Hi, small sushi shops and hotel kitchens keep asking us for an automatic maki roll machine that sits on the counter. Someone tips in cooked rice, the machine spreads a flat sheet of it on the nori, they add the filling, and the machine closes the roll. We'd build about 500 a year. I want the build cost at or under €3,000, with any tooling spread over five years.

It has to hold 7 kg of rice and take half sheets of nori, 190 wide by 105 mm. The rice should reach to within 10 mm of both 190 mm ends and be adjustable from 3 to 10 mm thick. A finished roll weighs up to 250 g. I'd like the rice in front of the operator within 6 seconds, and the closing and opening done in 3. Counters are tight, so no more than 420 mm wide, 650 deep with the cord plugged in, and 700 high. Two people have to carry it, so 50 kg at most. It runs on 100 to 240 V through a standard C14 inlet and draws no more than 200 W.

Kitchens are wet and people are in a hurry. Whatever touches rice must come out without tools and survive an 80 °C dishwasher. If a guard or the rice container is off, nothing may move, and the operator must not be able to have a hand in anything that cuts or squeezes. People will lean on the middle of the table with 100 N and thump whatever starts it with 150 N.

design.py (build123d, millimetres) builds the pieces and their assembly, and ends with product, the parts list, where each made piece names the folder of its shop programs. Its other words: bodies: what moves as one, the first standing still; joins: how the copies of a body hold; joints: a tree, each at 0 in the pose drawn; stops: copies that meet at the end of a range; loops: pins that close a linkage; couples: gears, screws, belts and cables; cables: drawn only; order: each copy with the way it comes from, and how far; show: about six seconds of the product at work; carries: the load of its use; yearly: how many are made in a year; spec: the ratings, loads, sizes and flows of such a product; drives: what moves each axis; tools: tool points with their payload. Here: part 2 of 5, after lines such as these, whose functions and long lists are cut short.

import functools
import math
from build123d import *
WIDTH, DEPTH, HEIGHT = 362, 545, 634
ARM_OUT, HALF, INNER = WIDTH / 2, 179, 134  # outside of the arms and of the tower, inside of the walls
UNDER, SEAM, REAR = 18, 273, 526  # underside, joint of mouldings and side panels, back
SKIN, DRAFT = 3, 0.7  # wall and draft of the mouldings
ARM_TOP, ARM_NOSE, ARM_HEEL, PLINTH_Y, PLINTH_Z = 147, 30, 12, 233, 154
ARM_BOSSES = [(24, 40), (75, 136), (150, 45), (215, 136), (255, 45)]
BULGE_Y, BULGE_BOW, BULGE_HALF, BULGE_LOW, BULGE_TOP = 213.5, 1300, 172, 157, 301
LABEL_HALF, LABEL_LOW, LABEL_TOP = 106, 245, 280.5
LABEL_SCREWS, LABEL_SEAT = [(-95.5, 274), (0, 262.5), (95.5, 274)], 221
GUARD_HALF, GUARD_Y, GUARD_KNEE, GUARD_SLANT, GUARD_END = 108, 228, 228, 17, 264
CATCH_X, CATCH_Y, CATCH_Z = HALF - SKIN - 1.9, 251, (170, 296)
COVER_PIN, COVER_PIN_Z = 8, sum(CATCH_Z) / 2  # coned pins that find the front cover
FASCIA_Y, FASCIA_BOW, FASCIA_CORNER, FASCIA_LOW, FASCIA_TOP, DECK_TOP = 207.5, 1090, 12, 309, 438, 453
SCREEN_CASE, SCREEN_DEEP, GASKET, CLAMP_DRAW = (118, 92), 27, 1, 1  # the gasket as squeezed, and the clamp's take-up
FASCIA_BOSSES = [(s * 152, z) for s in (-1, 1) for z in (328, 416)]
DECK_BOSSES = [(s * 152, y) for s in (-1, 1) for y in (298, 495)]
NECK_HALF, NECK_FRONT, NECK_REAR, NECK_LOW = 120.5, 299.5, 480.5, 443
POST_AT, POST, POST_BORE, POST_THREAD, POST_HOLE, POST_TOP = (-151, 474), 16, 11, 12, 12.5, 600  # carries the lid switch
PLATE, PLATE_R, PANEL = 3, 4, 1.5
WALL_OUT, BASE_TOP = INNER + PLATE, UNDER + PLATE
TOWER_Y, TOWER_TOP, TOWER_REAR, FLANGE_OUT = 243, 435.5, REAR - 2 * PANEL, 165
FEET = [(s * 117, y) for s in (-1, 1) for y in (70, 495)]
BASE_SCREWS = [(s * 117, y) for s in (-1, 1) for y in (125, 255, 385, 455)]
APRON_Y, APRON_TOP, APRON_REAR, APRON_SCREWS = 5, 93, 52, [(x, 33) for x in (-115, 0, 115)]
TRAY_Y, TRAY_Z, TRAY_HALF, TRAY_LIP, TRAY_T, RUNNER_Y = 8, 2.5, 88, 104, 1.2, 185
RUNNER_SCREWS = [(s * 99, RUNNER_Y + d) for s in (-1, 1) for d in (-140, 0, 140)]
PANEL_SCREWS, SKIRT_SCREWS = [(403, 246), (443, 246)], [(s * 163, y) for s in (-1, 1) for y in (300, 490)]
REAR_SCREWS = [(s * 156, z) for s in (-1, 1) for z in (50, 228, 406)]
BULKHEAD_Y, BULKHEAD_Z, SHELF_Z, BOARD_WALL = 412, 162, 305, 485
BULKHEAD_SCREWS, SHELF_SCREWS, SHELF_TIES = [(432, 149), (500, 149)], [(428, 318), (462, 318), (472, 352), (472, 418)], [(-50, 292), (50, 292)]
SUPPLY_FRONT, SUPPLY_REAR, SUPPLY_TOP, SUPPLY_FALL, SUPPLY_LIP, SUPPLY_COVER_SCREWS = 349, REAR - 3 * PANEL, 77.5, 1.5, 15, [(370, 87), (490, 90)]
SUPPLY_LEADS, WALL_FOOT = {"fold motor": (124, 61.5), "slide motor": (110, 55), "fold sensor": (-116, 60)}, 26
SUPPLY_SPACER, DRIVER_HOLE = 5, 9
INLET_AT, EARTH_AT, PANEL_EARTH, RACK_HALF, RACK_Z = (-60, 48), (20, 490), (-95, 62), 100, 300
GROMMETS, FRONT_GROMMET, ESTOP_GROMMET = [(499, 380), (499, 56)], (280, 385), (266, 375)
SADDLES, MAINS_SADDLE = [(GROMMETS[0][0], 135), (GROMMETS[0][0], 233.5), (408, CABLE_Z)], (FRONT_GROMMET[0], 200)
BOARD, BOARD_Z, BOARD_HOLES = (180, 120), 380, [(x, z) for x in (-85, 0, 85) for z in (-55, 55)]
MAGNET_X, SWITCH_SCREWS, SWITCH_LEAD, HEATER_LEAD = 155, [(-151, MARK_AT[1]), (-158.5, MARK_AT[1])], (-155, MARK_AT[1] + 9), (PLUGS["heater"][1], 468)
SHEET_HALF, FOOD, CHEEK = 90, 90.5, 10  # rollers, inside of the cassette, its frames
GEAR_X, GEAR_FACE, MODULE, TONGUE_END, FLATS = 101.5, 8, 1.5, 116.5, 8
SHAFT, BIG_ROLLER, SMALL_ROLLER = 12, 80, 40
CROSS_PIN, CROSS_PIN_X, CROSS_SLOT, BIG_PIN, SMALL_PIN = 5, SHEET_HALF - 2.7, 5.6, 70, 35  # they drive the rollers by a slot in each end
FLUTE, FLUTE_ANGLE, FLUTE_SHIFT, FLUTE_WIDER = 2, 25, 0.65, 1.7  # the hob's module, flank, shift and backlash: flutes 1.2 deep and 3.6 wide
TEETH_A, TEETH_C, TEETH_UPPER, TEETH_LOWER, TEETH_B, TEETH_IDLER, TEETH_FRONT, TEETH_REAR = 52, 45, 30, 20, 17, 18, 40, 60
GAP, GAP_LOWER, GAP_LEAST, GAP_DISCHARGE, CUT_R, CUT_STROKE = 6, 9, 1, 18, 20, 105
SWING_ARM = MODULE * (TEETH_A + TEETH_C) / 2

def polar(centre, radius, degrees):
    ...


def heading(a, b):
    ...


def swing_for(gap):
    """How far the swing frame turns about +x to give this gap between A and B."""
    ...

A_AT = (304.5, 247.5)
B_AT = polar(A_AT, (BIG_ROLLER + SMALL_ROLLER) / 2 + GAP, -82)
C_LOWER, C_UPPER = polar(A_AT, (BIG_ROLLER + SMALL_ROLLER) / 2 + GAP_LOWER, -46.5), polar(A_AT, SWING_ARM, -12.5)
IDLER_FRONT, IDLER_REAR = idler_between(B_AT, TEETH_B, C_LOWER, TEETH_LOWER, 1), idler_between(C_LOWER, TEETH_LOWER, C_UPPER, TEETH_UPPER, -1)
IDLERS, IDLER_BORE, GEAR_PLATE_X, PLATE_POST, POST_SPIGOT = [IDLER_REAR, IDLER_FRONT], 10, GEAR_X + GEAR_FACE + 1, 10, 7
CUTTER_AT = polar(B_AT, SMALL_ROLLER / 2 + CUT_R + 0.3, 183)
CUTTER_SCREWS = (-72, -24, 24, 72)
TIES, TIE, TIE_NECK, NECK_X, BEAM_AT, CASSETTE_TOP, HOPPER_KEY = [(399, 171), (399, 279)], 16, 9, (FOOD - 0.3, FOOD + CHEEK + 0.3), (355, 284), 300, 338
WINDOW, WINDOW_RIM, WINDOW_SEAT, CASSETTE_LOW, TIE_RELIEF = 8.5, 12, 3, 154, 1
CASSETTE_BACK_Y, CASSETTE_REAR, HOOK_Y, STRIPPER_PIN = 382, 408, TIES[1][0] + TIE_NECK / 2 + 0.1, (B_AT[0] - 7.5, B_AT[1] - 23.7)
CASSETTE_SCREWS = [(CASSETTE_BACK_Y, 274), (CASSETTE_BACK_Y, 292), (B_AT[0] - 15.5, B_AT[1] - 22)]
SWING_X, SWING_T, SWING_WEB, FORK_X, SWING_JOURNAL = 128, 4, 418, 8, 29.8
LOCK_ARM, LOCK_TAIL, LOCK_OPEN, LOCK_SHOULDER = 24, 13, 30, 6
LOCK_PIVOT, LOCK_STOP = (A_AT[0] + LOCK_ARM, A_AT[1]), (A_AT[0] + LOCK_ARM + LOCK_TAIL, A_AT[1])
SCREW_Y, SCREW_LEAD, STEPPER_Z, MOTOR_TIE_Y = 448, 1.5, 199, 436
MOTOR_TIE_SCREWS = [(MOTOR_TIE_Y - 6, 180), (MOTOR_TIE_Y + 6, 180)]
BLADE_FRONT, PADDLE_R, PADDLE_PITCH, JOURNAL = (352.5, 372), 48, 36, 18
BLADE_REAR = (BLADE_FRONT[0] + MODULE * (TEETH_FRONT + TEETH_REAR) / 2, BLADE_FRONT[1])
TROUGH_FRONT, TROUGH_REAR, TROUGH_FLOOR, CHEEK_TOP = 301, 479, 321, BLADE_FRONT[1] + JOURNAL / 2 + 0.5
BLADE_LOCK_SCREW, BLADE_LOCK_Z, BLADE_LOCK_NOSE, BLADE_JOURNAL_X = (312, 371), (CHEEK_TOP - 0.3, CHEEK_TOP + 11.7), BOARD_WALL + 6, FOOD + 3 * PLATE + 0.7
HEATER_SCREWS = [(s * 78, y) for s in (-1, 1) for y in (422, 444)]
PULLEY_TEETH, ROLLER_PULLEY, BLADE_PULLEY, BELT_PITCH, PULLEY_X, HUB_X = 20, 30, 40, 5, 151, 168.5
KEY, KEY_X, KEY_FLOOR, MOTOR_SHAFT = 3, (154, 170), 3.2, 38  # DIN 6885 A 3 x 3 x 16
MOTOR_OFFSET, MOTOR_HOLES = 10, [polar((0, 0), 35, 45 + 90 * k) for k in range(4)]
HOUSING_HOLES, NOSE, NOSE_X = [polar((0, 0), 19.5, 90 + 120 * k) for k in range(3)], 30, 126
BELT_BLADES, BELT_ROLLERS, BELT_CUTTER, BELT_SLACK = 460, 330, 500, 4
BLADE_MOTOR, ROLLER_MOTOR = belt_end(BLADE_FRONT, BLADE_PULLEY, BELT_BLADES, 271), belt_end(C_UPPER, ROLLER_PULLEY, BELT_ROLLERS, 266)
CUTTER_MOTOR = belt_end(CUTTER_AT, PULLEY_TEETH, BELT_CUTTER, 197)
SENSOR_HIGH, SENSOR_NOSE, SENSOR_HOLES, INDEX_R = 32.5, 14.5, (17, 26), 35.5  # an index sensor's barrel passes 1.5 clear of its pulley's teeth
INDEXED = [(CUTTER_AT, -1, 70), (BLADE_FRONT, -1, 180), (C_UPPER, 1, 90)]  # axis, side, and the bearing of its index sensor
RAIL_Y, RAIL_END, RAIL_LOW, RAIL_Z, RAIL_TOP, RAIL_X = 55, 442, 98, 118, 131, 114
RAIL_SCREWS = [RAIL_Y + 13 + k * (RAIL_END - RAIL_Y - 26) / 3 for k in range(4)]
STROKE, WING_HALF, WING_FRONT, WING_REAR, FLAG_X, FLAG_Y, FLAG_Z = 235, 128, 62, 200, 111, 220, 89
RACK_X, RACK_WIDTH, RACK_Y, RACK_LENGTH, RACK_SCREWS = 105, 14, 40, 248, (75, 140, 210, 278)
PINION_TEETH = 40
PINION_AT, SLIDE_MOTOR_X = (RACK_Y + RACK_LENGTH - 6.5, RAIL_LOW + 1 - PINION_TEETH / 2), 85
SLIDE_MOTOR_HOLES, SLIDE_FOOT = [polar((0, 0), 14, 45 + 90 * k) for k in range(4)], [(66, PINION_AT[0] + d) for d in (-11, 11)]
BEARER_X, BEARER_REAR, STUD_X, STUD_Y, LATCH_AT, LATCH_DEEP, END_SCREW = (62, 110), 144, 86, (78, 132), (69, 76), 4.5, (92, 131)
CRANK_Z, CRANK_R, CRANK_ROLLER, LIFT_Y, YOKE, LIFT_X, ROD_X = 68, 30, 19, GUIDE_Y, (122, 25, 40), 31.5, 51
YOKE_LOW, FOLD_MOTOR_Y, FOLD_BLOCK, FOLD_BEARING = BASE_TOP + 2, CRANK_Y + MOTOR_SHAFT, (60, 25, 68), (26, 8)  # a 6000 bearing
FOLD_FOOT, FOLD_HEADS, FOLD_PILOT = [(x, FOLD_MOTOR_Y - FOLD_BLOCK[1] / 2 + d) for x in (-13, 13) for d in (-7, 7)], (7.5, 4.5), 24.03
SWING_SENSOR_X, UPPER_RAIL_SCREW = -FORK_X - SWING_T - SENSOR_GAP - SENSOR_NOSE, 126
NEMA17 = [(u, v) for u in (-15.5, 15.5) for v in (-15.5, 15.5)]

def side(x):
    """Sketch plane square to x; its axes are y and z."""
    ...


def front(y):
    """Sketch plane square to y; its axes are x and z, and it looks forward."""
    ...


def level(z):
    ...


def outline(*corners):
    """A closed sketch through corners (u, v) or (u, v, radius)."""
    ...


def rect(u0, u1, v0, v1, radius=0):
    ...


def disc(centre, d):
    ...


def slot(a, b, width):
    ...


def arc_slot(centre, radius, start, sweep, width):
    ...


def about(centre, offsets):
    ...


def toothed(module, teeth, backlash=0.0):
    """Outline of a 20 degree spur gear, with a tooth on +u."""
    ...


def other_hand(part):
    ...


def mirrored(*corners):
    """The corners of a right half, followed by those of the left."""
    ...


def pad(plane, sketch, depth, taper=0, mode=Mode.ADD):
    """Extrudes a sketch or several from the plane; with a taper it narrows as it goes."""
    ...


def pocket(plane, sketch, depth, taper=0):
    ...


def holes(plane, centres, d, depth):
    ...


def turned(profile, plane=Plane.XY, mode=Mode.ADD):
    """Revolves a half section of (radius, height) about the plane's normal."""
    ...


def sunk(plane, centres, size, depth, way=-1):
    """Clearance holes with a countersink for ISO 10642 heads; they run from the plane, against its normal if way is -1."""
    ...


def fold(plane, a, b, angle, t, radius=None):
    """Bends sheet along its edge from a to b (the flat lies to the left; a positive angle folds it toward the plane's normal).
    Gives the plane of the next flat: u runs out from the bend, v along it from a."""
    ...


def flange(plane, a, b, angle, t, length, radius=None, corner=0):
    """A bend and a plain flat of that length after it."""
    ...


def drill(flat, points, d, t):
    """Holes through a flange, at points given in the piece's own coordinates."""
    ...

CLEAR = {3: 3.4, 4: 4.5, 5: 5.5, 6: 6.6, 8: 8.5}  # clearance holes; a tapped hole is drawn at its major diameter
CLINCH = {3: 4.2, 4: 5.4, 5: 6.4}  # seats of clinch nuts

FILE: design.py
def wall(motors, cartridges, left):
    """An inner wall with its four flanges, drawn on the right."""
    bend = PLATE + PLATE_R
    y0, y1, z0, z1, face = TOWER_Y + bend, TOWER_REAR - bend, BASE_TOP + bend, TOWER_TOP - bend, side(INNER)
    with BuildPart() as plate:
        pad(face, outline((3.9, z0, 4), (y1, z0), (y1, z1), (y0, z1), (y0, ARM_TOP - 3.6, 2), (3.9, ARM_TOP - 3.6, ARM_NOSE - 3.6)), PLATE)
        reach = FLANGE_OUT - INNER - bend
        foot = flange(face, (45, z0), (y1 - 3, z0), -90, PLATE, WALL_FOOT, PLATE_R, 3)
        back = flange(face, (y1, z0 + 3), (y1, z1 - 3), 90, PLATE, reach, PLATE_R, 3)
        top = flange(face, (y1 - 3, z1), (y0 + 3, z1), 90, PLATE, reach, PLATE_R, 3)
        nose = flange(face, (y0, z1 - 3), (y0, 160), 90, PLATE, reach, PLATE_R, 3)
        drill(foot, [(x, y, 0) for x, y in FEET if x > 0], CLEAR[8], PLATE)
        drill(foot, [(x, y, 0) for x, y in BASE_SCREWS if x > 0], CLINCH[5], PLATE)
        drill(back, [(x, 0, z) for x, z in REAR_SCREWS if x > 0], 4, PLATE)
        drill(back, [(x, 0, z) for x, z in FASCIA_BOSSES if x > 0], DRIVER_HOLE, PLATE)
        drill(top, [(x, y, 0) for x, y in DECK_BOSSES if x > 0], CLEAR[4], PLATE)
        drill(nose, [(x, 0, z) for x, z in FASCIA_BOSSES if x > 0], CLEAR[4], PLATE)
        drill(nose, [(MAGNET_X, 0, z) for z in CATCH_Z], 10.1, PLATE)
        drill(nose, [(MAGNET_X, 0, COVER_PIN_Z)], 5, PLATE)
        sunk(face, ARM_BOSSES, 4, PLATE + 1, 1)
        holes(face, BULKHEAD_SCREWS + SHELF_SCREWS + SUPPLY_COVER_SCREWS + MOTOR_TIE_SCREWS + [(y, UPPER_RAIL_SCREW) for y in RAIL_SCREWS], CLEAR[4], PLATE)
        holes(face, TIES, CLEAR[5], PLATE)
        holes(face, [(y, (RAIL_LOW + RAIL_Z) / 2) for y in RAIL_SCREWS], CLINCH[5], PLATE)
        holes(face, [polar(c, INDEX_R + d, way) for c, s, way in INDEXED if (s < 0) == left for d in SENSOR_HOLES], 4, PLATE)
        holes(face, PANEL_SCREWS + SADDLES + [MAINS_SADDLE] * (not left) + [p for c in cartridges for p in about(c, HOUSING_HOLES)], 4, PLATE)
        holes(face, cartridges, NOSE + 0.2, PLATE)
        holes(face, [BEAM_AT] + [(FLAG_Y + d, FLAG_Z) for d in (0, STROKE)] * left, 8, PLATE)  # M8 x 1 sensors
        for y, z in motors:  # slots, to slip the belts on and tension them
            pocket(face, slot((y - BELT_SLACK, z), (y + 1.5, z), 25), PLATE)
            pocket(face, [slot((u - BELT_SLACK, v), (u + 1.5, v), CLEAR[4]) for u, v in about((y + MOTOR_OFFSET, z), MOTOR_HOLES)], PLATE)
        pocket(face, [slot((y, z - 14), (y, z + 14), 15) for y, z in GROMMETS + [ESTOP_GROMMET if left else FRONT_GROMMET]], PLATE)
        if left:
            drill(top, [(-POST_AT[0], POST_AT[1], 0)], POST_HOLE, PLATE)
            drill(nose, [(-x, 0, z) for x, z in SWITCH_SCREWS], 3, PLATE)
            drill(nose, [(-SWITCH_LEAD[0], 0, SWITCH_LEAD[1])], 5.5, PLATE)
    return plate.part


def make_wall_right():
    return wall([ROLLER_MOTOR], [C_UPPER], False)


def make_wall_left():
    return other_hand(wall([BLADE_MOTOR, CUTTER_MOTOR], [BLADE_FRONT, CUTTER_AT, C_UPPER], True))


def make_bulkhead():
    """Floor and front of the dry motor box"""
    floor, half = level(BULKHEAD_Z), INNER - 4
    with BuildPart() as bulkhead:
        pad(floor, rect(-half, half, BULKHEAD_Y + 4, TOWER_REAR - 1), 2)
        upright = flange(floor, (-121, BULKHEAD_Y + 4), (121, BULKHEAD_Y + 4), 90, 2, SHELF_Z - 5 - BULKHEAD_Z - 4, corner=3)
        drill(upright, [(x, 0, z) for x, z in SHELF_TIES], CLINCH[4], 2)
        for a, b in (((half, 420), (half, 512)), ((-half, 512), (-half, 420))):
            drill(flange(floor, a, b, -90, 2, 18, corner=3), [(0, *p) for p in BULKHEAD_SCREWS], CLINCH[4], 2)
    return bulkhead.part


def make_shelf():
    """Roof of the motor box; it carries the heater and, on its back, the controller"""
    roof, half = level(SHELF_Z - 2), INNER - 4
    with BuildPart() as shelf:
        pad(roof, rect(-half, half, BULKHEAD_Y + 2, BOARD_WALL - 2), 2)
        drill(flange(roof, (-70, BULKHEAD_Y + 2), (70, BULKHEAD_Y + 2), -90, 2, 15, corner=3), [(x, 0, z) for x, z in SHELF_TIES], CLEAR[4], 2)
        for a, b in (((half, 418), (half, 472)), ((-half, 472), (-half, 418))):
            drill(flange(roof, a, b, 90, 2, 18, corner=3), [(0, *p) for p in SHELF_SCREWS[:2]], CLINCH[4], 2)
        high = NECK_LOW - 0.6 - SHELF_Z - 2  # up to the deck's collar, to keep splashes off the controller
        back = flange(roof, (half, BOARD_WALL - 2), (-half, BOARD_WALL - 2), 90, 2, high)
        for a, b in (((35, 0), (high - 2, 0)), ((high - 2, 2 * half), (35, 2 * half))):
            drill(flange(back, a, b, 90, 2, 18, corner=3), [(0, *p) for p in SHELF_SCREWS[2:]], CLINCH[4], 2)
        drill(back, [(x, 0, BOARD_Z + z) for x, z in BOARD_HOLES], CLINCH[3], 2)  # clinch standoffs
        pocket(front(BOARD_WALL + 3), [rect(s * (FOOD + PLATE - 0.8), s * (FOOD + 2 * PLATE + 0.8), BLADE_LOCK_Z[0] - 1, BLADE_LOCK_Z[1] + 0.6) for s in (-1, 1)], 4)  # for the blade locks
        holes(roof, HEATER_SCREWS, CLINCH[3], 2)
        holes(roof, [HEATER_LEAD], 9, 2)
    return shelf.part


def supply_roof():
    """The underside of the supply cover's roof, from the front bend up toward the rear."""
    fall = math.radians(SUPPLY_FALL)
    return Plane((0, SUPPLY_FRONT + 2 * PANEL, SUPPLY_TOP - PANEL), (1, 0, 0), (0, -math.sin(fall), math.cos(fall)))


def tunnel(grow, top):
    """The right half of the section between base and walls, drawn in by grow."""
    toe, z = INNER - PLATE_R - WALL_FOOT - grow, BASE_TOP + PLATE + grow
    return [(toe, BASE_TOP + grow), (toe, z), (INNER - grow, z, max(PLATE_R - grow, 0)), (INNER - grow, top)]


def make_supply_cover():
    """A tray over the mains parts, with a lip on three sides. It drains forward, over a front that shuts the tunnel from wall to wall"""
    roof, half, knee = supply_roof(), INNER - 2 * PANEL, SUPPLY_TOP - 2 * PANEL - 1
    long = (SUPPLY_REAR - SUPPLY_FRONT - 4 * PANEL) / math.cos(math.radians(SUPPLY_FALL))
    with BuildPart() as cover:
        pad(roof, rect(-half, half, 0, long), PANEL)
        face = flange(roof, (-half, 0), (half, 0), SUPPLY_FALL - 90, PANEL, 2)
        pad(face, outline(*((*tuple(face.to_local_coords(Vector(x, 0, z)))[:2], *r) for x, z, *r in mirrored(*tunnel(0.4, knee)))), PANEL)
        drill(face, [(x, 0, z) for x, z in SUPPLY_LEADS.values()], 9, PANEL)
        flange(roof, (half - 1, long), (1 - half, long), 90 - SUPPLY_FALL, PANEL, SUPPLY_LIP - 3, corner=3)  # the rack passes over it
        for a, b in (((half, 1), (half, long - 1)), ((-half, long - 1), (-half, 1))):
            lip = flange(roof, a, b, 90, PANEL, SUPPLY_LIP, corner=3)
            drill(lip, [(0, *p) for p in SUPPLY_COVER_SCREWS], CLINCH[4], PANEL)
        drill(lip, [(0, FLAG_Y + STROKE, FLAG_Z)], 9, PANEL)  # for the rear slide sensor
    return cover.part


def make_side_panel_right():
    face, y1, z0 = side(HALF - PANEL), REAR - 3 * PANEL, UNDER + PANEL
    with BuildPart() as panel:
        pad(face, rect(SEAM + 0.2, y1, z0, FASCIA_TOP), PANEL)
        drill(flange(face, (y1, z0 + 4), (y1, FASCIA_TOP - 4), -90, PANEL, 28, corner=3), [(x, 0, z) for x, z in REAR_SCREWS if x > 0], CLEAR[4], PANEL)
        drill(flange(face, (SEAM + 4, z0), (y1 - 4, z0), -90, PANEL, 21, corner=3), [(x, y, 0) for x, y in SKIRT_SCREWS if x > 0], CLEAR[4], PANEL)
        holes(face, PANEL_SCREWS, CLEAR[4], PANEL)
    return panel.part


def make_side_panel_left():
    return other_hand(make_side_panel_right())


def make_rear_panel():
    face, (x, z) = front(REAR), INLET_AT
    with BuildPart() as panel:
        pad(face, rect(2.5 - HALF, HALF - 2.5, UNDER, FASCIA_TOP, 2), PANEL)
        holes(face, REAR_SCREWS + [PANEL_EARTH] + [(s * RACK_HALF, RACK_Z) for s in (-1, 1)], CLEAR[4], PANEL)
        pocket(face, rect(x - 14.2, x + 14.2, z - 16, z + 16, 2), PANEL)  # IEC 60320 C14 inlet with fuse drawer
        holes(face, [(x - 19, z), (x + 19, z)], CLEAR[3], PANEL)
        pocket(face, [slot((u, low), (u, low + 26), 4) for low, count in ((36, 9), (236, 14), (370, 14)) for u in range(91, 91 - 14 * count, -14)], PANEL)  # vents
    return panel.part


def make_apron():
    face, half = front(APRON_Y + PANEL), INNER - 0.4
    with BuildPart() as apron:
        pad(face, rect(-half, half, BASE_TOP + PANEL + 10, APRON_TOP - PANEL - 19), PANEL)
        top = fold(face, (half, APRON_TOP - PANEL - 19), (-half, APRON_TOP - PANEL - 19), -90, PANEL, 19)
        deep = APRON_REAR - APRON_Y - PANEL - 19
        pad(top, outline((0, 0), (deep, 0, 2), (deep, half - 65, 3), (deep - 15, half - 62, 4), (deep - 15, half + 62, 4), (deep, half + 65, 3), (deep, 2 * half, 2), (0, 2 * half)), PANEL)
        foot = flange(face, (-half, BASE_TOP + PANEL + 10), (half, BASE_TOP + PANEL + 10), -90, PANEL, 26, 10, 2)
        drill(foot, [(x, y, 0) for x, y in APRON_SCREWS], CLINCH[4], PANEL)
    return apron.part


def make_crumb_tray():
    bend = 2 * TRAY_T
    floor, half, y0, y1, high = level(TRAY_Z), TRAY_HALF - bend, TRAY_Y + bend, 342, 18 - bend
    with BuildPart() as tray:
        pad(floor, rect(-half, half, y0, y1), TRAY_T)
        lip = fold(floor, (-half, y0), (half, y0), 90, TRAY_T)
        wide = TRAY_LIP - half
        pad(lip, outline((0, 0), (0.5, 0), (0.5, -wide, 3), (high, -wide, 2), (high, 2 * half + wide, 2), (0.5, 2 * half + wide, 3), (0.5, 2 * half), (0, 2 * half)), TRAY_T)
        for a, b in (((half, y0 + 4), (half, y1 - 1)), ((half - 1, y1), (1 - half, y1)), ((-half, y1 - 1), (-half, y0 + 4))):
            flange(floor, a, b, 90, TRAY_T, 11.5 - bend, corner=2)
    return tray.part


def make_tray_runner():
    """Z rail under the base"""
    top = level(UNDER - 1.5)
    with BuildPart() as runner:
        pad(top, rect(92, 104.8, -150, 150), 1.5)
        web = flange(top, (92, 150), (92, -150), -90, 1.5, UNDER - TRAY_Z - 4.5)
        flange(web, (UNDER - TRAY_Z - 4.5, 0), (UNDER - TRAY_Z - 4.5, 300), 90, 1.5, 9, corner=2)
        holes(top, [(x, y - RUNNER_Y) for x, y in RUNNER_SCREWS if x > 0], CLEAR[4], 1.5)
    return runner.part


def angle_bracket(half, foot, high):
    """An L of plate: its outer faces lie on x = 0 and z = 0, and the foot points to +x. Gives the upright's plane."""
    pad(level(0), outline((PLATE + PLATE_R, -half), (foot, -half, 3), (foot, half, 3), (PLATE + PLATE_R, half)), PLATE)
    return flange(level(0), (PLATE + PLATE_R, half), (PLATE + PLATE_R, -half), 90, PLATE, high - PLATE - PLATE_R, PLATE_R, 4)

def make_sensor_bracket():
    with BuildPart() as bracket:
        drill(angle_bracket(9, SENSOR_HOLES[1] + 6, SENSOR_HIGH + 7), [(0, 0, SENSOR_HIGH)], 8, PLATE)  # M8 x 1
        holes(level(0), [(d, 0) for d in SENSOR_HOLES], CLEAR[4], PLATE)
    return bracket.part


def make_fold_motor_bracket():
    """A pedestal whose one bore takes the gearhead's pilot and, close behind the crank, a bearing for its shaft"""
    (wide, thick, high), (seat, deep), axis = FOLD_BLOCK, FOLD_BEARING, (0, CRANK_Z)
    face, screws = front(FOLD_MOTOR_Y - thick), about((0, CRANK_Z - MOTOR_OFFSET), MOTOR_HOLES)
    with BuildPart() as bracket:
        pad(face, rect(-wide / 2, wide / 2, BASE_TOP, BASE_TOP + high), -thick)
        holes(face, [axis], FOLD_PILOT, -thick)
        holes(face, [axis], seat + 0.02, -deep)  # H7; both rings slide on, with retaining compound
        holes(face, screws, CLEAR[4], -thick)
        holes(face, screws, FOLD_HEADS[0], -FOLD_HEADS[1])
        for x, y in FOLD_FOOT:
            tapped_end(5, 0, 12, Plane((x, y, BASE_TOP)))
    return bracket.part


def make_slide_motor_bracket():
    high = PINION_AT[1] - BASE_TOP
    with BuildPart() as bracket:
        upright = angle_bracket(20, 34, high + 19)
        drill(upright, [(0, 0, high)], 22.3, PLATE)
        drill(upright, [(0, *p) for p in about((0, high), SLIDE_MOTOR_HOLES)], CLEAR[3], PLATE)
        holes(level(0), [(SLIDE_MOTOR_X + PLATE - x, y - PINION_AT[0]) for x, y in SLIDE_FOOT], 4, PLATE)
    return bracket.part


def make_motor_tie():
    """Cross tie that carries the thickness stepper"""
    deck, half, y0, y1 = level(STEPPER_Z), INNER - PLATE - PLATE_R, MOTOR_TIE_Y - 12, MOTOR_TIE_Y + 12
    with BuildPart() as tie:
        pad(deck, outline(*mirrored((half, y0), (half, y1), (30, y1, 4), (24, SCREW_Y + 22, 4))), PLATE)
        for a, b in (((half, y0), (half, y1)), ((-half, y1), (-half, y0))):
            drill(flange(deck, a, b, -90, PLATE, 22, PLATE_R, 3), [(0, *p) for p in MOTOR_TIE_SCREWS], 4, PLATE)
        flange(deck, (3 - half, y0), (half - 3, y0), -90, PLATE, 18, PLATE_R, 3)  # carries the screw's thrust to the walls
        holes(deck, [(0, SCREW_Y)], 22.3, PLATE)
        holes(deck, about((0, SCREW_Y), NEMA17), CLEAR[3], PLATE)
        holes(deck, [(SWING_SENSOR_X - d, MOTOR_TIE_Y) for d in SENSOR_HOLES], 4, PLATE)
    return tie.part


def make_screen_clamp():
    """Its legs stand on the fascia and its back stands off the touch panel, so the screws spring it and draw the bezel on to its gasket with 90 N a side"""
    with BuildPart() as clamp:
        pad(level(0), rect(-61.5, 61.5, -20, 20), 1.5)
        for a, b in (((61.5, -20), (61.5, 20)), ((-61.5, 20), (-61.5, -20))):
            flange(level(0), a, b, 90, 1.5, SCREEN_DEEP - GASKET + CLAMP_DRAW - SKIN - 1.5, corner=2)
        holes(level(0), [(-40, 0), (40, 0)], CLEAR[4], 1.5)
    return clamp.part


def make_cutter_guard():
    """Shuts the front cover's arch down to the height of the rice sheet, and returns under the cutter, which has power only while both palm buttons are held."""
    face, wide, slant = front(GUARD_Y + PANEL), 2 * GUARD_HALF, math.radians(GUARD_SLANT)
    with BuildPart() as guard:
        pad(face, outline(*mirrored((GUARD_HALF, GUARD_KNEE), (GUARD_HALF, LABEL_TOP + 2, 4))), PANEL)
        apron = fold(face, (-GUARD_HALF, GUARD_KNEE), (GUARD_HALF, GUARD_KNEE), -GUARD_SLANT, PANEL)
        long = (apron.origin.Z - BULGE_LOW - PANEL * (2 - math.sin(slant))) / math.cos(slant)
        pad(apron, rect(0, long, 0, wide), PANEL)
        lip = fold(apron, (long, 0), (long, wide), GUARD_SLANT - 90, PANEL)
        reach, step = GUARD_END - lip.origin.Y, GUARD_HALF - SHEET_HALF + 1  # it enters between the cassette's frames
        pad(lip, outline((0, 0), (5, 0, 2), (5, step, 2), (reach, step, 3), (reach, wide - step, 3), (5, wide - step, 2), (5, wide, 2), (0, wide)), PANEL)
        holes(face, LABEL_SCREWS, CLINCH[3], PANEL)
    return guard.part


POST_TAPS = (20, 25)  # depth of the threads at its foot and head


def make_switch_post():
    """A tube, tapped M12 x 1 for the hollow screw that holds it and for the lid switch"""
    low, high = POST_TAPS
    with BuildPart() as post:
        pad(level(TOWER_TOP), disc((0, 0), POST), POST_TOP - TOWER_TOP)
        chamfer(post.edges().filter_by(GeomType.CIRCLE), 0.3)
        holes(level(TOWER_TOP), [(0, 0)], POST_BORE, POST_TOP - TOWER_TOP)
        holes(level(TOWER_TOP), [(0, 0)], POST_THREAD, low)
        holes(level(POST_TOP), [(0, 0)], POST_THREAD, -high)
    return post.part


def make_cover_catch():
    """Magnetic stainless strip in each side of the front cover"""
    reach = (CATCH_Z[1] - CATCH_Z[0]) / 2
    face = side(0)
    with BuildPart() as catch:
        pad(face, rect(TOWER_Y + 1.5, CATCH_Y + 6, -reach - 8, reach + 8), 1.5)
        for z in (-reach, reach):
            flange(face, (TOWER_Y + 1.5, z + 8), (TOWER_Y + 1.5, z - 8), -90, 1.5, 24, corner=2)
        flange(face, (TOWER_Y + 1.5, 9), (TOWER_Y + 1.5, -9), -90, 1.5, 27, corner=2)
        pocket(front(TOWER_Y), slot((MAGNET_X - CATCH_X - 0.5, 0), (MAGNET_X - CATCH_X + 0.5, 0), COVER_PIN + 0.3), 1.5)
        holes(face, [(CATCH_Y, -reach), (CATCH_Y, reach)], CLINCH[3], 1.5)
    return catch.part


RACK_PATH = [(-RACK_HALF, REAR - 9, 0), (-RACK_HALF, DEPTH - 2, 0), (-RACK_HALF, DEPTH - 2, 40), (RACK_HALF, DEPTH - 2, 40), (RACK_HALF, DEPTH - 2, 0), (RACK_HALF, REAR - 9, 0)]
RACK_WIRE, RACK_BEND = 4, 7


def make_lid_rack():
    """The lid hangs on it while rice is loaded"""
    with BuildPart() as rack:
        with BuildLine() as path:
            FilletPolyline(*RACK_PATH, radius=RACK_BEND)
        with BuildSketch(Plane(RACK_PATH[0], z_dir=(0, 1, 0))):
            Circle(RACK_WIRE / 2)
        sweep(path=path.wire())
    return rack.part


def make_controller():
    with BuildPart() as board:
        pad(level(0), rect(-BOARD[0] / 2, BOARD[0] / 2, -BOARD[1] / 2, BOARD[1] / 2), 1.6)
        holes(level(0), BOARD_HOLES, 3.2, 1.6)
    return board.part


# ================================================================ drive cartridges
# Round pieces stand on z; where one spans the machine, z is the product's x.
def rod(d, z0, z1, edge=0.5):
    """Half section of a bar with broken ends."""
    return [(0, z0), (d / 2 - edge, z0), (d / 2, z0 + edge), (d / 2, z1 - edge), (d / 2 - edge, z1), (0, z1)]


def blind(d, z, depth):
    """Half section of a drilled hole that starts at z; a negative depth runs down."""
    return [(0, z), (d / 2, z), (d / 2, z + depth), (0, z + depth + math.copysign(0.18 * d, depth))]


def tapped_end(d, z, depth, plane=Plane.XY):
    turned(blind(d, z, depth), plane, Mode.SUBTRACT)


JOURNAL_STEP = [(SWING_JOURNAL / 2, INNER - 0.3), (NOSE / 2, INNER)]  # the swing's journal, then the pilot in the wall
HOUSING_OUTSIDE = [(14.4, NOSE_X), (SWING_JOURNAL / 2, NOSE_X + 0.5), *JOURNAL_STEP, (15, WALL_OUT), (24, WALL_OUT), (24, WALL_OUT + 4.5), (23.5, WALL_OUT + 5), (15, WALL_OUT + 5), (15, PULLEY_X - 0.5), (14.5, PULLEY_X)]
SEAT_R, BEARING_X, BEARING_WIDE = 22.02 / 2, (NOSE_X + 5.5, PULLEY_X - 6), 6  # H7; the outer rings slide in, with retaining compound
SPACER_X = BEARING_X[0] + BEARING_WIDE
HOUSING_INSIDE = [(11.5, PULLEY_X), (SEAT_R, PULLEY_X - 0.5), (SEAT_R, BEARING_X[1] - 0.1), (9.5, BEARING_X[1] - 0.1), (9.5, SPACER_X), (SEAT_R, SPACER_X), (SEAT_R, NOSE_X + 0.5), (11.5, NOSE_X)]


def make_drive_housing():
    with BuildPart() as housing:
        turned(HOUSING_OUTSIDE + HOUSING_INSIDE)  # seats for two 6900 bearings and a 12 x 22 lip seal
        holes(level(WALL_OUT), HOUSING_HOLES, CLEAR[4], 5)
    return housing.part


PIVOT_PROFILE = [(0, NOSE_X), *HOUSING_OUTSIDE[:8], (0, WALL_OUT + 5)]


def make_pivot_boss():
    with BuildPart() as boss:
        turned(PIVOT_PROFILE)
        holes(level(WALL_OUT), HOUSING_HOLES, CLEAR[4], 5)
    return boss.part


COUPLING_X, DRIVE_SHAFT_END, BEARING_SEAT, PULLEY_SEAT = 111.3, 172, 10.01, 9.98  # m5, for bearings of C3 clearance
JAW, JAW_FLOAT, JAW_FLARE, JAW_END, JAW_PIN, JAW_PIN_X, SHAFT_NOSE = 22, 0.75, 1.7, NOSE_X - 0.5, 4, 122, 118.5
DRIVE_SHAFT_PROFILE = [(0, SHAFT_NOSE), (5.5, SHAFT_NOSE), (6, SHAFT_NOSE + 0.5), (6, BEARING_X[0] - 0.5), (5.6, BEARING_X[0]), (BEARING_SEAT / 2, BEARING_X[0]), (BEARING_SEAT / 2, PULLEY_X),
                       (PULLEY_SEAT / 2, PULLEY_X + 1), (PULLEY_SEAT / 2, DRIVE_SHAFT_END - 0.5), (4.5, DRIVE_SHAFT_END), (0, DRIVE_SHAFT_END)]


def key_outline(start, end):
    return slot((0, start + KEY / 2), (0, end - KEY / 2), KEY)


def keyway(start, end):
    pocket(front(-KEY_FLOOR), key_outline(start, end), KEY)


def make_drive_shaft():
    with BuildPart() as shaft:
        turned(DRIVE_SHAFT_PROFILE)
        holes(front(-SHAFT), [(0, JAW_PIN_X)], JAW_PIN - 0.02, -2 * SHAFT)
        pocket(level(HUB_X - 5), rect(-6, 6, 4.5, 6), 10)  # flat for the pulley's screw
        keyway(*KEY_X)
    return shaft.part


JAW_FLANK = [(-JAW / 2 - 1, FLATS / 2 + 0.1 + JAW_FLARE), (-SHAFT / 2, FLATS / 2 + 0.1), (SHAFT / 2, FLATS / 2 + 0.1), (JAW / 2 + 1, FLATS / 2 + 0.1 + JAW_FLARE)]


def make_coupling_jaw():
    """The floating member of an Oldham coupling: a tongue slides in its flared slot, and it slides square to that on the drive shaft's cross pin."""
    with BuildPart() as jaw:
        turned(rod(JAW, COUPLING_X, JAW_END, 0.3))
        holes(level(JAW_END), [(0, 0)], SHAFT + 2 * JAW_FLOAT, SHAFT_NOSE - 0.3 - JAW_END)
        pocket(level(COUPLING_X), outline(*JAW_FLANK, *((u, -v) for u, v in reversed(JAW_FLANK))), TONGUE_END + 0.5 - COUPLING_X)
        holes(front(-JAW), [(0, JAW_PIN_X)], JAW_PIN + 0.05, -2 * JAW)
    return jaw.part


def make_tie_rod():
    (near, far), cone = NECK_X, (TIE - TIE_NECK) / 2
    with BuildPart() as tie:
        turned(rod(TIE, -INNER, INNER))
        for s in (-1, 1):  # the cassette's frames sit in these necks, and the cones lead them in
            turned([(TIE_NECK / 2, s * near), (TIE / 2, s * (near - cone)), (TIE / 2, s * (far + cone)), (TIE_NECK / 2, s * far)], mode=Mode.SUBTRACT)
            tapped_end(5, s * INNER, -s * 12)
    return tie.part


# ================================================================ roller cassette
CLIP_X, CLIP_GROOVE = GEAR_X + GEAR_FACE + 0.2, 1.05  # DIN 6799 size 8
ROLLER_BORE, BLADE_JOURNAL_BORE = SHAFT - 0.2, SHAFT - 0.05  # a roller stays sealed on its shaft in an 80 C wash; journals are pressed on knurls, which stand 0.15 proud


def tongue(end, s=1, groove=True):
    """Two flats that drive a gear and enter a coupling, and the groove of the gear's clip."""
    pocket(level(s * GEAR_X), [rect(-7, 7, v * FLATS / 2, v * 7) for v in (-1, 1)], s * (end - GEAR_X))
    if groove:
        turned([(4, s * CLIP_X), (7, s * CLIP_X), (7, s * (CLIP_X + CLIP_GROOVE)), (4, s * (CLIP_X + CLIP_GROOVE))], mode=Mode.SUBTRACT)


def cross_holes():
    holes(side(-SHAFT), [(0, s * CROSS_PIN_X) for s in (-1, 1)], CROSS_PIN - 0.02, 2 * SHAFT)


GEAR_END = GEAR_X + GEAR_FACE + 0.2


def make_drive_roller_shaft():
    """The upper roller C's: its right end enters the coupling, and a thumb screw keeps gear C on its left."""
    with BuildPart() as shaft:
        turned(rod(SHAFT, -GEAR_END, TONGUE_END))
        tongue(TONGUE_END, groove=False)
        tongue(GEAR_END, -1, groove=False)
        tapped_end(4, -GEAR_END, 13)
        cross_holes()
    return shaft.part


def make_roller_shaft():
    with BuildPart() as shaft:
        turned(rod(SHAFT, -FOOD - CHEEK, GEAR_END))
        tongue(GEAR_END, groove=False)
        cross_holes()
    return shaft.part


A_BUSH_X, JOURNAL_BORE = SWING_X - PLATE - 3.5, 7.95
A_SHAFT_END = [(6, A_BUSH_X - 0.5), (5.5, A_BUSH_X), (4, A_BUSH_X), (4, A_BUSH_X + 10), (3.5, A_BUSH_X + 10.5), (0, A_BUSH_X + 10.5)]


def make_roller_a_shaft():
    with BuildPart() as shaft:
        turned([*((r, -z) for r, z in reversed(A_SHAFT_END)), *A_SHAFT_END])
        tongue(A_BUSH_X, -1)
        cross_holes()
    return shaft.part


def roller(d, fluted):
    lean, floor = math.tan(math.radians(FLUTE_ANGLE)), d / 2 - FLUTE * (1.25 - FLUTE_SHIFT)
    half = (math.pi * FLUTE / 2 + FLUTE_WIDER) / 2 - 1.25 * FLUTE * lean
    flute = outline((floor, -half, 0.4), (floor + 2, -half - 2 * lean), (floor + 2, half + 2 * lean), (floor, half, 0.4))
    with BuildPart() as drum:
        if fluted:
            pad(level(-SHEET_HALF), disc((0, 0), d), 2 * SHEET_HALF)
            pocket(level(-SHEET_HALF), [place * flute for place in PolarLocations(0, d // FLUTE)], 2 * SHEET_HALF)
        else:
            turned(rod(d, -SHEET_HALF, SHEET_HALF))
        holes(level(-SHEET_HALF), [(0, 0)], ROLLER_BORE, 2 * SHEET_HALF)
        for s in (-1, 1):  # open at both ends, so a brush runs through
            pocket(level(s * SHEET_HALF), rect(-d, d, -CROSS_PIN / 2, CROSS_PIN / 2), -s * CROSS_SLOT)
    return drum.part


def make_roller_a():
    return roller(BIG_ROLLER, True)


def make_roller_b():
    return roller(SMALL_ROLLER, False)


def make_roller_c():
    return roller(SMALL_ROLLER, True)


GEAR_BACKLASH, GEAR_BORE = 0.15, (SHAFT + 0.1, FLATS + 0.1, 1.75)


def gear(teeth, idle=False, wider=0):
    with BuildPart() as wheel:
        pad(level(0), toothed(MODULE, teeth, GEAR_BACKLASH), GEAR_FACE)
        w, h, r = GEAR_BORE
        pocket(level(0), disc((0, 0), IDLER_BORE) if idle else rect(-(w + wider) / 2, (w + wider) / 2, -(h + wider) / 2, (h + wider) / 2, r), GEAR_FACE)
    return wheel.part


def make_gear_a():
    return gear(TEETH_A)


def make_gear_c():
    return gear(TEETH_C, wider=0.1)  # it still slips on by hand after hardening


def make_roller_gear():
    return gear(TEETH_UPPER)


def make_lower_roller_gear():
    return gear(TEETH_LOWER)


def make_gear_b():
    return gear(TEETH_B)


def make_idler_gear():
    return gear(TEETH_IDLER, True)


def make_front_blade_gear():
    return gear(TEETH_FRONT)


def make_rear_blade_gear():
    return gear(TEETH_REAR)


IDLER_PILOT, IDLER_JOURNAL, IDLER_COLLAR = (IDLER_BORE - 0.2) / 2, (IDLER_BORE - 0.05) / 2, (7, FOOD + CHEEK + 0.1, GEAR_X - 0.2)
IDLER_PIN_PROFILE = [(0, FOOD), (IDLER_PILOT - 0.4, FOOD), (IDLER_PILOT, FOOD + 0.4), (IDLER_PILOT, IDLER_COLLAR[1]), IDLER_COLLAR[:2], IDLER_COLLAR[::2],
                     (IDLER_JOURNAL, IDLER_COLLAR[2]), (IDLER_JOURNAL, GEAR_PLATE_X - 0.3), (IDLER_JOURNAL - 0.3, GEAR_PLATE_X), (0, GEAR_PLATE_X)]


def make_idler_pin():
    """Held at both ends: screwed to the gear plate, and with its pilot through the whole of the frame. Its collar keeps the idler on the plate."""
    with BuildPart() as axle:
        turned(IDLER_PIN_PROFILE)
        tapped_end(4, GEAR_PLATE_X, -12)
    return axle.part


POST_SEAT = POST_SPIGOT / 2 + 0.02
PLATE_POST_PROFILE = [(PLATE_POST / 2, FOOD + CHEEK), (PLATE_POST / 2, GEAR_PLATE_X), (POST_SEAT, GEAR_PLATE_X), (POST_SEAT, GEAR_PLATE_X + PLATE - 0.6), (POST_SEAT - 0.3, GEAR_PLATE_X + PLATE - 0.3)]


def make_plate_post():
    with BuildPart() as post:
        turned([(0, FOOD + CHEEK), *PLATE_POST_PROFILE, (0, PLATE_POST_PROFILE[-1][1])])
        holes(level(FOOD + CHEEK), [(0, 0)], CLEAR[4], 2 * CHEEK)
    return post.part


def make_gear_plate():
    """It keeps the rollers' gears on their flats. With three thumb screws out it comes off with both idlers, and the cassette falls apart for washing."""
    face, rear, (y, z), (_, top), (toe, _) = side(GEAR_PLATE_X), TIES[0][0] - TIE / 2 - 1, C_UPPER, CASSETTE_SCREWS[1], CASSETTE_SCREWS[2]
    with BuildPart() as plate:
        pad(face, outline((toe - 8, CASSETTE_LOW, 5), (toe + 10, CASSETTE_LOW, 10), (rear, IDLER_REAR[1] - 12, 8), (rear, top + 7, 5), (y - 3, top + 7, 5), (y - 32, z, 20), (*polar(IDLER_FRONT, 14, 135), 10), (toe - 8, CASSETTE_LOW + 18, 10)), PLATE)
        pocket(face, slot(C_UPPER, (rear + JAW, z), JAW + 3), PLATE)  # the coupling comes in here
        holes(face, CASSETTE_SCREWS, POST_SPIGOT, PLATE)
        sunk(face.offset(PLATE), IDLERS, 4, PLATE + 1)
    return plate.part


WINDOW_PROFILE = [(0, FOOD), (WINDOW_RIM / 2 + 0.08, FOOD), (WINDOW_RIM / 2 + 0.08, FOOD + WINDOW_SEAT), (WINDOW / 2 + 0.04, FOOD + WINDOW_SEAT), (WINDOW / 2 + 0.04, FOOD + CHEEK - 0.5), (WINDOW / 2 - 0.46, FOOD + CHEEK), (0, FOOD + CHEEK)]


def make_beam_window():
    """A clear plug for the rice beam, flush with the frame, so the falling rice wipes it and presses it on to its shoulder."""
    with BuildPart() as window:
        turned(WINDOW_PROFILE)
    return window.part


def journal_profile(bore):
    return [(bore / 2 + 0.3, 0), (12, 0), (12, 3), (JOURNAL / 2, 3), (JOURNAL / 2, 10), (JOURNAL / 2 - 0.5, 10.5), (bore / 2, 10.5), (bore / 2, 0.3)]


def make_roller_journal():
    with BuildPart() as journal:
        turned(journal_profile(JOURNAL_BORE))
    return journal.part


def make_blade_journal():
    with BuildPart() as journal:
        turned(journal_profile(BLADE_JOURNAL_BORE))
    return journal.part


def cassette_frame(geared):
    face, low, high = side(FOOD), heading(C_UPPER, A_AT) + swing_for(GAP_DISCHARGE) - 0.5, heading(C_UPPER, A_AT) + swing_for(GAP_LEAST) + 0.5
    with BuildPart() as frame:
        pad(face, outline((258, CASSETTE_LOW, 12), (CASSETTE_REAR, CASSETTE_LOW, 3), (CASSETTE_REAR, TIES[1][1]), (HOOK_Y - 0.6, TIES[1][1]), (HOOK_Y - 0.6, CASSETTE_TOP, 3), (HOPPER_KEY + 9, CASSETTE_TOP), (HOPPER_KEY + 9, CASSETTE_TOP - 9, 3.5), (HOPPER_KEY - 9, CASSETTE_TOP - 9, 3.5), (HOPPER_KEY - 9, CASSETTE_TOP), (258, CASSETTE_TOP, 25)), CHEEK)
        pocket(face, arc_slot(C_UPPER, SWING_ARM, low, high - low, SHAFT + 1), CHEEK)  # roller A comes in from the front, and rises and falls here
        pocket(face, rect(250, A_AT[0], A_AT[1] - 6.5, A_AT[1] + 6.5), CHEEK)
        (y, z), upper, neck = *TIES, TIE_NECK / 2
        pocket(face, slot(upper, (upper[0] + 20, upper[1]), TIE_NECK + 0.1), CHEEK)  # the upper tie rod alone sets the height
        pocket(face, rect(y - neck - 0.05, y + 20, z - neck - TIE_RELIEF, z + neck + TIE_RELIEF, 3.5), CHEEK)  # the lower one only stops it turning
        pocket(face, [outline((CASSETTE_REAR - 7.5, z), (CASSETTE_REAR + 1, z - 8.5), (CASSETTE_REAR + 1, z + 8.5)) for _, z in TIES], CHEEK)  # flared mouths
        holes(face, [B_AT, C_LOWER, C_UPPER, CUTTER_AT], SHAFT + 0.1, CHEEK)
        holes(face, [BEAM_AT], WINDOW, CHEEK)
        holes(face, [BEAM_AT], WINDOW_RIM, WINDOW_SEAT)
        holes(face, CASSETTE_SCREWS, CLEAR[4], CHEEK)
        holes(face, [STRIPPER_PIN], 3.1, CHEEK)
        if geared:
            holes(face, IDLERS, IDLER_BORE, CHEEK)
    return frame.part


def make_cassette_right():
    return cassette_frame(True)


def make_cassette_left():
    return other_hand(cassette_frame(False))


def cassette_bar(section, screws, pins=()):
    with BuildPart() as bar:
        pad(side(-FOOD), section, 2 * FOOD)
        for s in (-1, 1):
            for y, z in screws:
                tapped_end(4, 0, -15, Plane((s * FOOD, y, z), z_dir=(s, 0, 0)))
            for y, z in pins:
                turned(blind(2.9, 0, -9), Plane((s * FOOD, y, z), z_dir=(s, 0, 0)), Mode.SUBTRACT)
    return bar.part


def make_cassette_back():
    return cassette_bar(rect(CASSETTE_BACK_Y - 5, CASSETTE_BACK_Y + 5, CASSETTE_TOP - 47, CASSETTE_TOP), CASSETTE_SCREWS[:2])


STRIPPER_SECTION = about(B_AT, [(-19, -7.3), (-22, -27.3), (-2, -27.3), (-2, -21.5), (-15.5, -15)])  # out of 20 x 20 bar


def make_cassette_bottom():
    """Its edge peels the sheet off roller B, and its face falls away from the cutter's sweep, down to the table."""
    return cassette_bar(outline(*STRIPPER_SECTION), CASSETTE_SCREWS[2:], [STRIPPER_PIN])


BLADE_SEAT, SEAT_HALF = 3, SHEET_HALF + 0.3  # the screws place the blade, and its ends stand clear


def make_cutter_shaft():
    with BuildPart() as shaft:
        turned(rod(SHAFT, -FOOD - CHEEK, TONGUE_END))
        tongue(TONGUE_END, groove=False)
        pocket(level(-SEAT_HALF), rect(BLADE_SEAT, 7, -7, 7), 2 * SEAT_HALF)
        holes(side(-7), [(0, z) for z in CUTTER_SCREWS], 4, 14)
    return shaft.part


CUTTER_EDGE, CUTTER_WIDE, CUTTER_T, CUTTER_LAND, CUTTER_BEVEL = CUT_R - 0.3, 30, 4, 0.5, 30
CUTTER_SECTION = about((BLADE_SEAT, CUTTER_EDGE), [(0, 0), (0, -CUTTER_WIDE), (CUTTER_T, -CUTTER_WIDE), (CUTTER_T, (CUTTER_LAND - CUTTER_T) / math.tan(math.radians(CUTTER_BEVEL))), (CUTTER_LAND, 0)])


def make_cutter_blade():
    """At rest it stands upright and turns the sheet downward; its one edge comes over, parts the sheet against roller B and swings back, so it never nears the guard."""
    with BuildPart() as blade:
        pad(level(-SHEET_HALF), outline(*CUTTER_SECTION), 2 * SHEET_HALF)
        sunk(side(BLADE_SEAT + CUTTER_T), [(0, z) for z in CUTTER_SCREWS], 4, 5)
    return blade.part


# ================================================================ thickness swing
def make_swing_frame():
    face, half, (y, z), (u, v) = front(SWING_WEB), SWING_X - 5, C_UPPER, A_AT
    y0 = SWING_WEB - 5
    with BuildPart() as frame:
        pad(face, rect(-half, half, z - 15, z + 15), -SWING_T)
        web = face.offset(-SWING_T)
        for s, a, b in ((1, (half, z - 15), (half, z + 15)), (-1, (-half, z + 15), (-half, z - 15))):
            fold(web, a, b, 90, SWING_T, 5)
            arm = side(s * SWING_X)
            pad(arm, outline((y0, z - 15), (y0, z + 15), (y0 - 6, z + 15), (y + 15, z + 23.5, 10), (u + 35, v + 17, 10), (u - 12, v + 17, 3), (u - 12, v - 17, 3), (u + 15, v - 17, 10), (y - 13, z - 23.5, 15), (y + 15, z - 23.5, 10), (y0 - 6, z - 15)), s * SWING_T)
            pocket(arm, slot((270, A_AT[1]), A_AT, JOURNAL + 0.25), s * SWING_T)
            holes(arm, [C_UPPER], 32.1, s * SWING_T)  # for a flanged plastic bush, which closes to 30 in it and which the wall keeps in
            holes(arm, [LOCK_PIVOT], 5, s * SWING_T)
            holes(arm, [LOCK_STOP], 3.98, s * SWING_T)
    return frame.part


def make_fork_plate():
    with BuildPart() as fork:
        pad(side(0), outline((SWING_WEB + SWING_T, -11), (SCREW_Y + 9, -11, 3), (SCREW_Y + 9, 11, 3), (SWING_WEB + SWING_T, 11)), SWING_T)
        pocket(side(0), slot((SCREW_Y - 1, 0), (SCREW_Y + 20, 0), 8.2), SWING_T)
    return fork.part


NUT_BARREL, NUT_SEAT, NUT_BORE, NUT_SCREWS = 24, 6, 10.3, (-8, 8)  # for a flanged Tr 8 x 1.5 lead nut: body 10.2, two holes 16 apart
NUT_PROFILE = [(0, -12.5), (3.5, -12.5), (4, -12), (4, 0.3 - FORK_X), (NUT_BARREL / 2, 0.3 - FORK_X), (NUT_BARREL / 2, FORK_X - 0.3), (4, FORK_X - 0.3), (4, 12), (3.5, 12.5), (0, 12.5)]


def make_trunnion_nut():
    """The rice presses its flat down on the lead nut's flange."""
    with BuildPart() as nut:
        turned(NUT_PROFILE)
        pocket(side(-NUT_SEAT), rect(-NUT_BARREL, NUT_BARREL, -FORK_X, FORK_X), -NUT_BARREL)
        holes(side(-NUT_SEAT), [(0, 0)], NUT_BORE, NUT_BARREL)
        for y in NUT_SCREWS:
            tapped_end(3, 0, 9, Plane((-NUT_SEAT, y, 0), z_dir=(1, 0, 0)))
    return nut.part


def make_roller_lock():
    """A hook that swings up in front of roller A's journal, whose turning draws it shut. A finger presses its lever down to free the roller."""
    shape = [(-48, 7, 5), (-48, -6, 5), (-22, -6, 6), (-12, -19, 8), (LOCK_ARM + LOCK_TAIL + 7, -15, 8), (LOCK_ARM + LOCK_TAIL + 7, 7, 4)]
    short = math.degrees(0.15 / LOCK_TAIL)
    with BuildPart() as lock:
        pad(side(0), outline(*((A_AT[0] + u, A_AT[1] + v, r) for u, v, r in shape)), PLATE)
        pocket(side(0), arc_slot(LOCK_PIVOT, LOCK_ARM, 120, 60, JOURNAL + 0.3), PLATE)
        pocket(side(0), arc_slot(LOCK_PIVOT, LOCK_TAIL, short - LOCK_OPEN, LOCK_OPEN - 2 * short, 4.3), PLATE)  # its ends meet the stop pin
        holes(side(0), [LOCK_PIVOT], LOCK_SHOULDER + 0.1, PLATE)
    return lock.part

# ================================================================ lower hopper and feed blades
def make_hopper_cheek():
    """Its toe stands on the cassette; behind that it hangs free, so that the trough lies on the heater plate.
    Its key enters the cassette's frame and its hook drops behind the upper tie rod: so it holds the cassette against the rollers' load."""
    y0, y1, rod_z = TROUGH_FRONT - 4, TROUGH_REAR + 4, TIES[1][1]
    key = [(HOPPER_KEY - 8.5, CASSETTE_TOP), (HOPPER_KEY - 8.5, CASSETTE_TOP - 5, 2), (HOPPER_KEY + 8.9, CASSETTE_TOP - 5, 2), (HOPPER_KEY + 8.9, CASSETTE_TOP + 1)]
    hook = [(HOOK_Y, CASSETTE_TOP + 1), (HOOK_Y, rod_z - 1.5), (HOOK_Y + 3, rod_z - 4), (BULKHEAD_Y - 1, rod_z - 4, 2), (BULKHEAD_Y - 1, SHELF_Z + 1, 1)]
    with BuildPart() as cheek:
        pad(side(0), outline((y0, CHEEK_TOP), (y0, 342, 10), (324, CASSETTE_TOP, 2), *key, *hook, (y1 - 8, SHELF_Z + 1, 5), (y1, 318, 5), (y1, CHEEK_TOP)), PLATE)
        pocket(side(0), [slot(c, (c[0], c[1] + 30), JOURNAL + 0.3) for c in (BLADE_FRONT, BLADE_REAR)], PLATE)
        holes(side(0), [BLADE_LOCK_SCREW], 4, PLATE)
    return cheek.part


def make_blade_lock():
    """Holds both journals down against the gears' thrust; its nose enters the shelf and keeps the lower hopper from rocking."""
    (y, z), (low, high) = BLADE_LOCK_SCREW, BLADE_LOCK_Z
    with BuildPart() as lock:
        pad(side(0), outline((y - 8, z - 8, 5), (y + 8, z - 8, 5), (y + 8, low, 3), (BLADE_LOCK_NOSE, low, 3), (BLADE_LOCK_NOSE, high, 3), (y - 8, high, 5)), PLATE)
        holes(side(0), [BLADE_LOCK_SCREW], CLEAR[4], PLATE)
    return lock.part


def make_hopper_trough():
    floor, t, r = level(TROUGH_FLOOR), 1.5, 25
    with BuildPart() as trough:
        pad(floor, rect(-FOOD, FOOD, 394, TROUGH_REAR - r), t)
        flange(floor, (FOOD, TROUGH_REAR - r), (-FOOD, TROUGH_REAR - r), 90, t, CHEEK_TOP - TROUGH_FLOOR - t - r, r)
        flange(floor, (-FOOD, 394), (FOOD, 394), -50, t, 23, 3)
    return trough.part


def make_hopper_front():
    face, t = front(TROUGH_FRONT), 1.5
    with BuildPart() as sheet:
        pad(face, rect(-FOOD, FOOD, 346, CHEEK_TOP), t)
        flange(face, (-FOOD, 346), (FOOD, 346), -35, t, 48, 3)
    return sheet.part


def make_blade_shaft():
    with BuildPart() as shaft:
        turned(rod(SHAFT, -TONGUE_END, TONGUE_END))
        for s in (-1, 1):
            tongue(TONGUE_END, s)
    return shaft.part


def make_paddle():
    arms = [p for k in range(4) for p in (
        (*polar((0, 0), 11, 90 * k - 45), 5), (*polar((0, 0), PADDLE_R + 0.2, 90 * k - 5), 3.5), (*polar((0, 0), PADDLE_R + 0.2, 90 * k + 5), 3.5))]
    with BuildPart() as paddle:
        pad(level(-2), outline(*arms), 4)
        holes(level(-2), [(0, 0)], SHAFT + 0.3, 4)  # it passes over the shaft's knurls
    return paddle.part


def make_heater_plate():
    with BuildPart() as plate:
        pad(level(TROUGH_FLOOR), rect(0.5 - FOOD, FOOD - 0.5, 400, 453, 4), -4)
        sunk(level(TROUGH_FLOOR), HEATER_SCREWS, 3, 5)
    return plate.part


# ================================================================ slide
def make_lower_rail():
    middle = (RAIL_Y + RAIL_END) / 2
    with BuildPart() as rail:
        pad(side(RAIL_X), rect(RAIL_Y - middle, RAIL_END - middle, RAIL_LOW, RAIL_Z), INNER - RAIL_X)
        seats = [(y - middle, (RAIL_LOW + RAIL_Z) / 2) for y in RAIL_SCREWS]
        holes(side(RAIL_X), seats, CLEAR[5], INNER - RAIL_X)
        holes(side(RAIL_X), seats, 10, 7)
    return rail.part


TRACK_X, TRACK_HALF, TRACK_R = WING_HALF + 0.5, (WING_REAR + STROKE - WING_FRONT) / 2 + 0.05, 3.5


def make_upper_rail():
    middle, x0 = (RAIL_Y + RAIL_END) / 2, RAIL_X - 2
    with BuildPart() as rail:
        pad(level(RAIL_Z), rect(x0, INNER, RAIL_Y - middle, RAIL_END - middle), RAIL_TOP - RAIL_Z)
        pocket(level(RAIL_Z), rect(x0 - 10, TRACK_X, -TRACK_HALF, TRACK_HALF, TRACK_R), PLATE + 0.2)  # its ends stop the carriage
        for y in RAIL_SCREWS:
            tapped_end(4, 0, -12, Plane((INNER, y - middle, UPPER_RAIL_SCREW), z_dir=(1, 0, 0)))
    return rail.part


def make_carriage():
    deck, gap, tail, flag = level(RAIL_Z), LIFT_X + 15.5, RACK_X + RACK_WIDTH / 2, PLATE_R + PLATE - FLAG_X
    with BuildPart() as carriage:
        pad(deck, outline((gap, WING_FRONT, 3), (WING_HALF, WING_FRONT, 4), (WING_HALF, WING_REAR, 4), (tail - 1.6, WING_REAR, 1.5), (tail - 1.6, RACK_Y + RACK_LENGTH, 3), (tail - 18, RACK_Y + RACK_LENGTH, 3), (60, 240, 10), (flag, 240, 3), (flag, WING_REAR, 2),
                          (-WING_HALF, WING_REAR, 4), (-WING_HALF, WING_FRONT, 4), (-gap, WING_FRONT, 3), (-gap, 170, 6), (gap, 170, 6)), PLATE)
        flange(deck, (flag, FLAG_Y + 8), (flag, FLAG_Y - 8), -90, PLATE, 30, PLATE_R, 3)  # flag for the end sensors
        pocket(deck, [slot((s * STUD_X, WING_FRONT - 10), (s * STUD_X, STUD_Y[1] + 1), 5.3) for s in (-1, 1)], PLATE)  # the table slides in here
        holes(deck, [LATCH_AT], 6, PLATE)
        sunk(level(RAIL_Z + PLATE), [(RACK_X, y) for y in RACK_SCREWS], 3, PLATE + 1)
    return carriage.part


RACK_BACKLASH = 0.1
RACK_GAPS = [PINION_AT[0] + k * math.pi for k in range(-77, 3)]


def make_rack():
    x0, pitch_z, lean = RACK_X - RACK_WIDTH / 2, RAIL_LOW + 1, math.tan(math.radians(20))
    half = (math.pi / 2 + RACK_BACKLASH) / 2
    with BuildPart() as rack:
        pad(side(x0), rect(RACK_Y, RACK_Y + RACK_LENGTH, RAIL_LOW, RAIL_Z), RACK_WIDTH)
        pocket(side(x0), [outline((y - half - 1.1 * lean, pitch_z - 1.1), (y + half + 1.1 * lean, pitch_z - 1.1), (y + half - 1.25 * lean, pitch_z + 1.25), (y - half + 1.25 * lean, pitch_z + 1.25)) for y in RACK_GAPS], RACK_WIDTH)
        for y in RACK_SCREWS:
            tapped_end(3, 0, -11, Plane((RACK_X, y, RAIL_Z)))
    return rack.part


def make_pinion():
    with BuildPart() as pinion:
        pad(level(8), toothed(1, PINION_TEETH, RACK_BACKLASH), 10)
        pad(level(0), disc((0, 0), 20), 8)
        holes(level(0), [(0, 0)], 8.02, 18)
        holes(side(0), [(0, 4)], 4, 11)
    return pinion.part
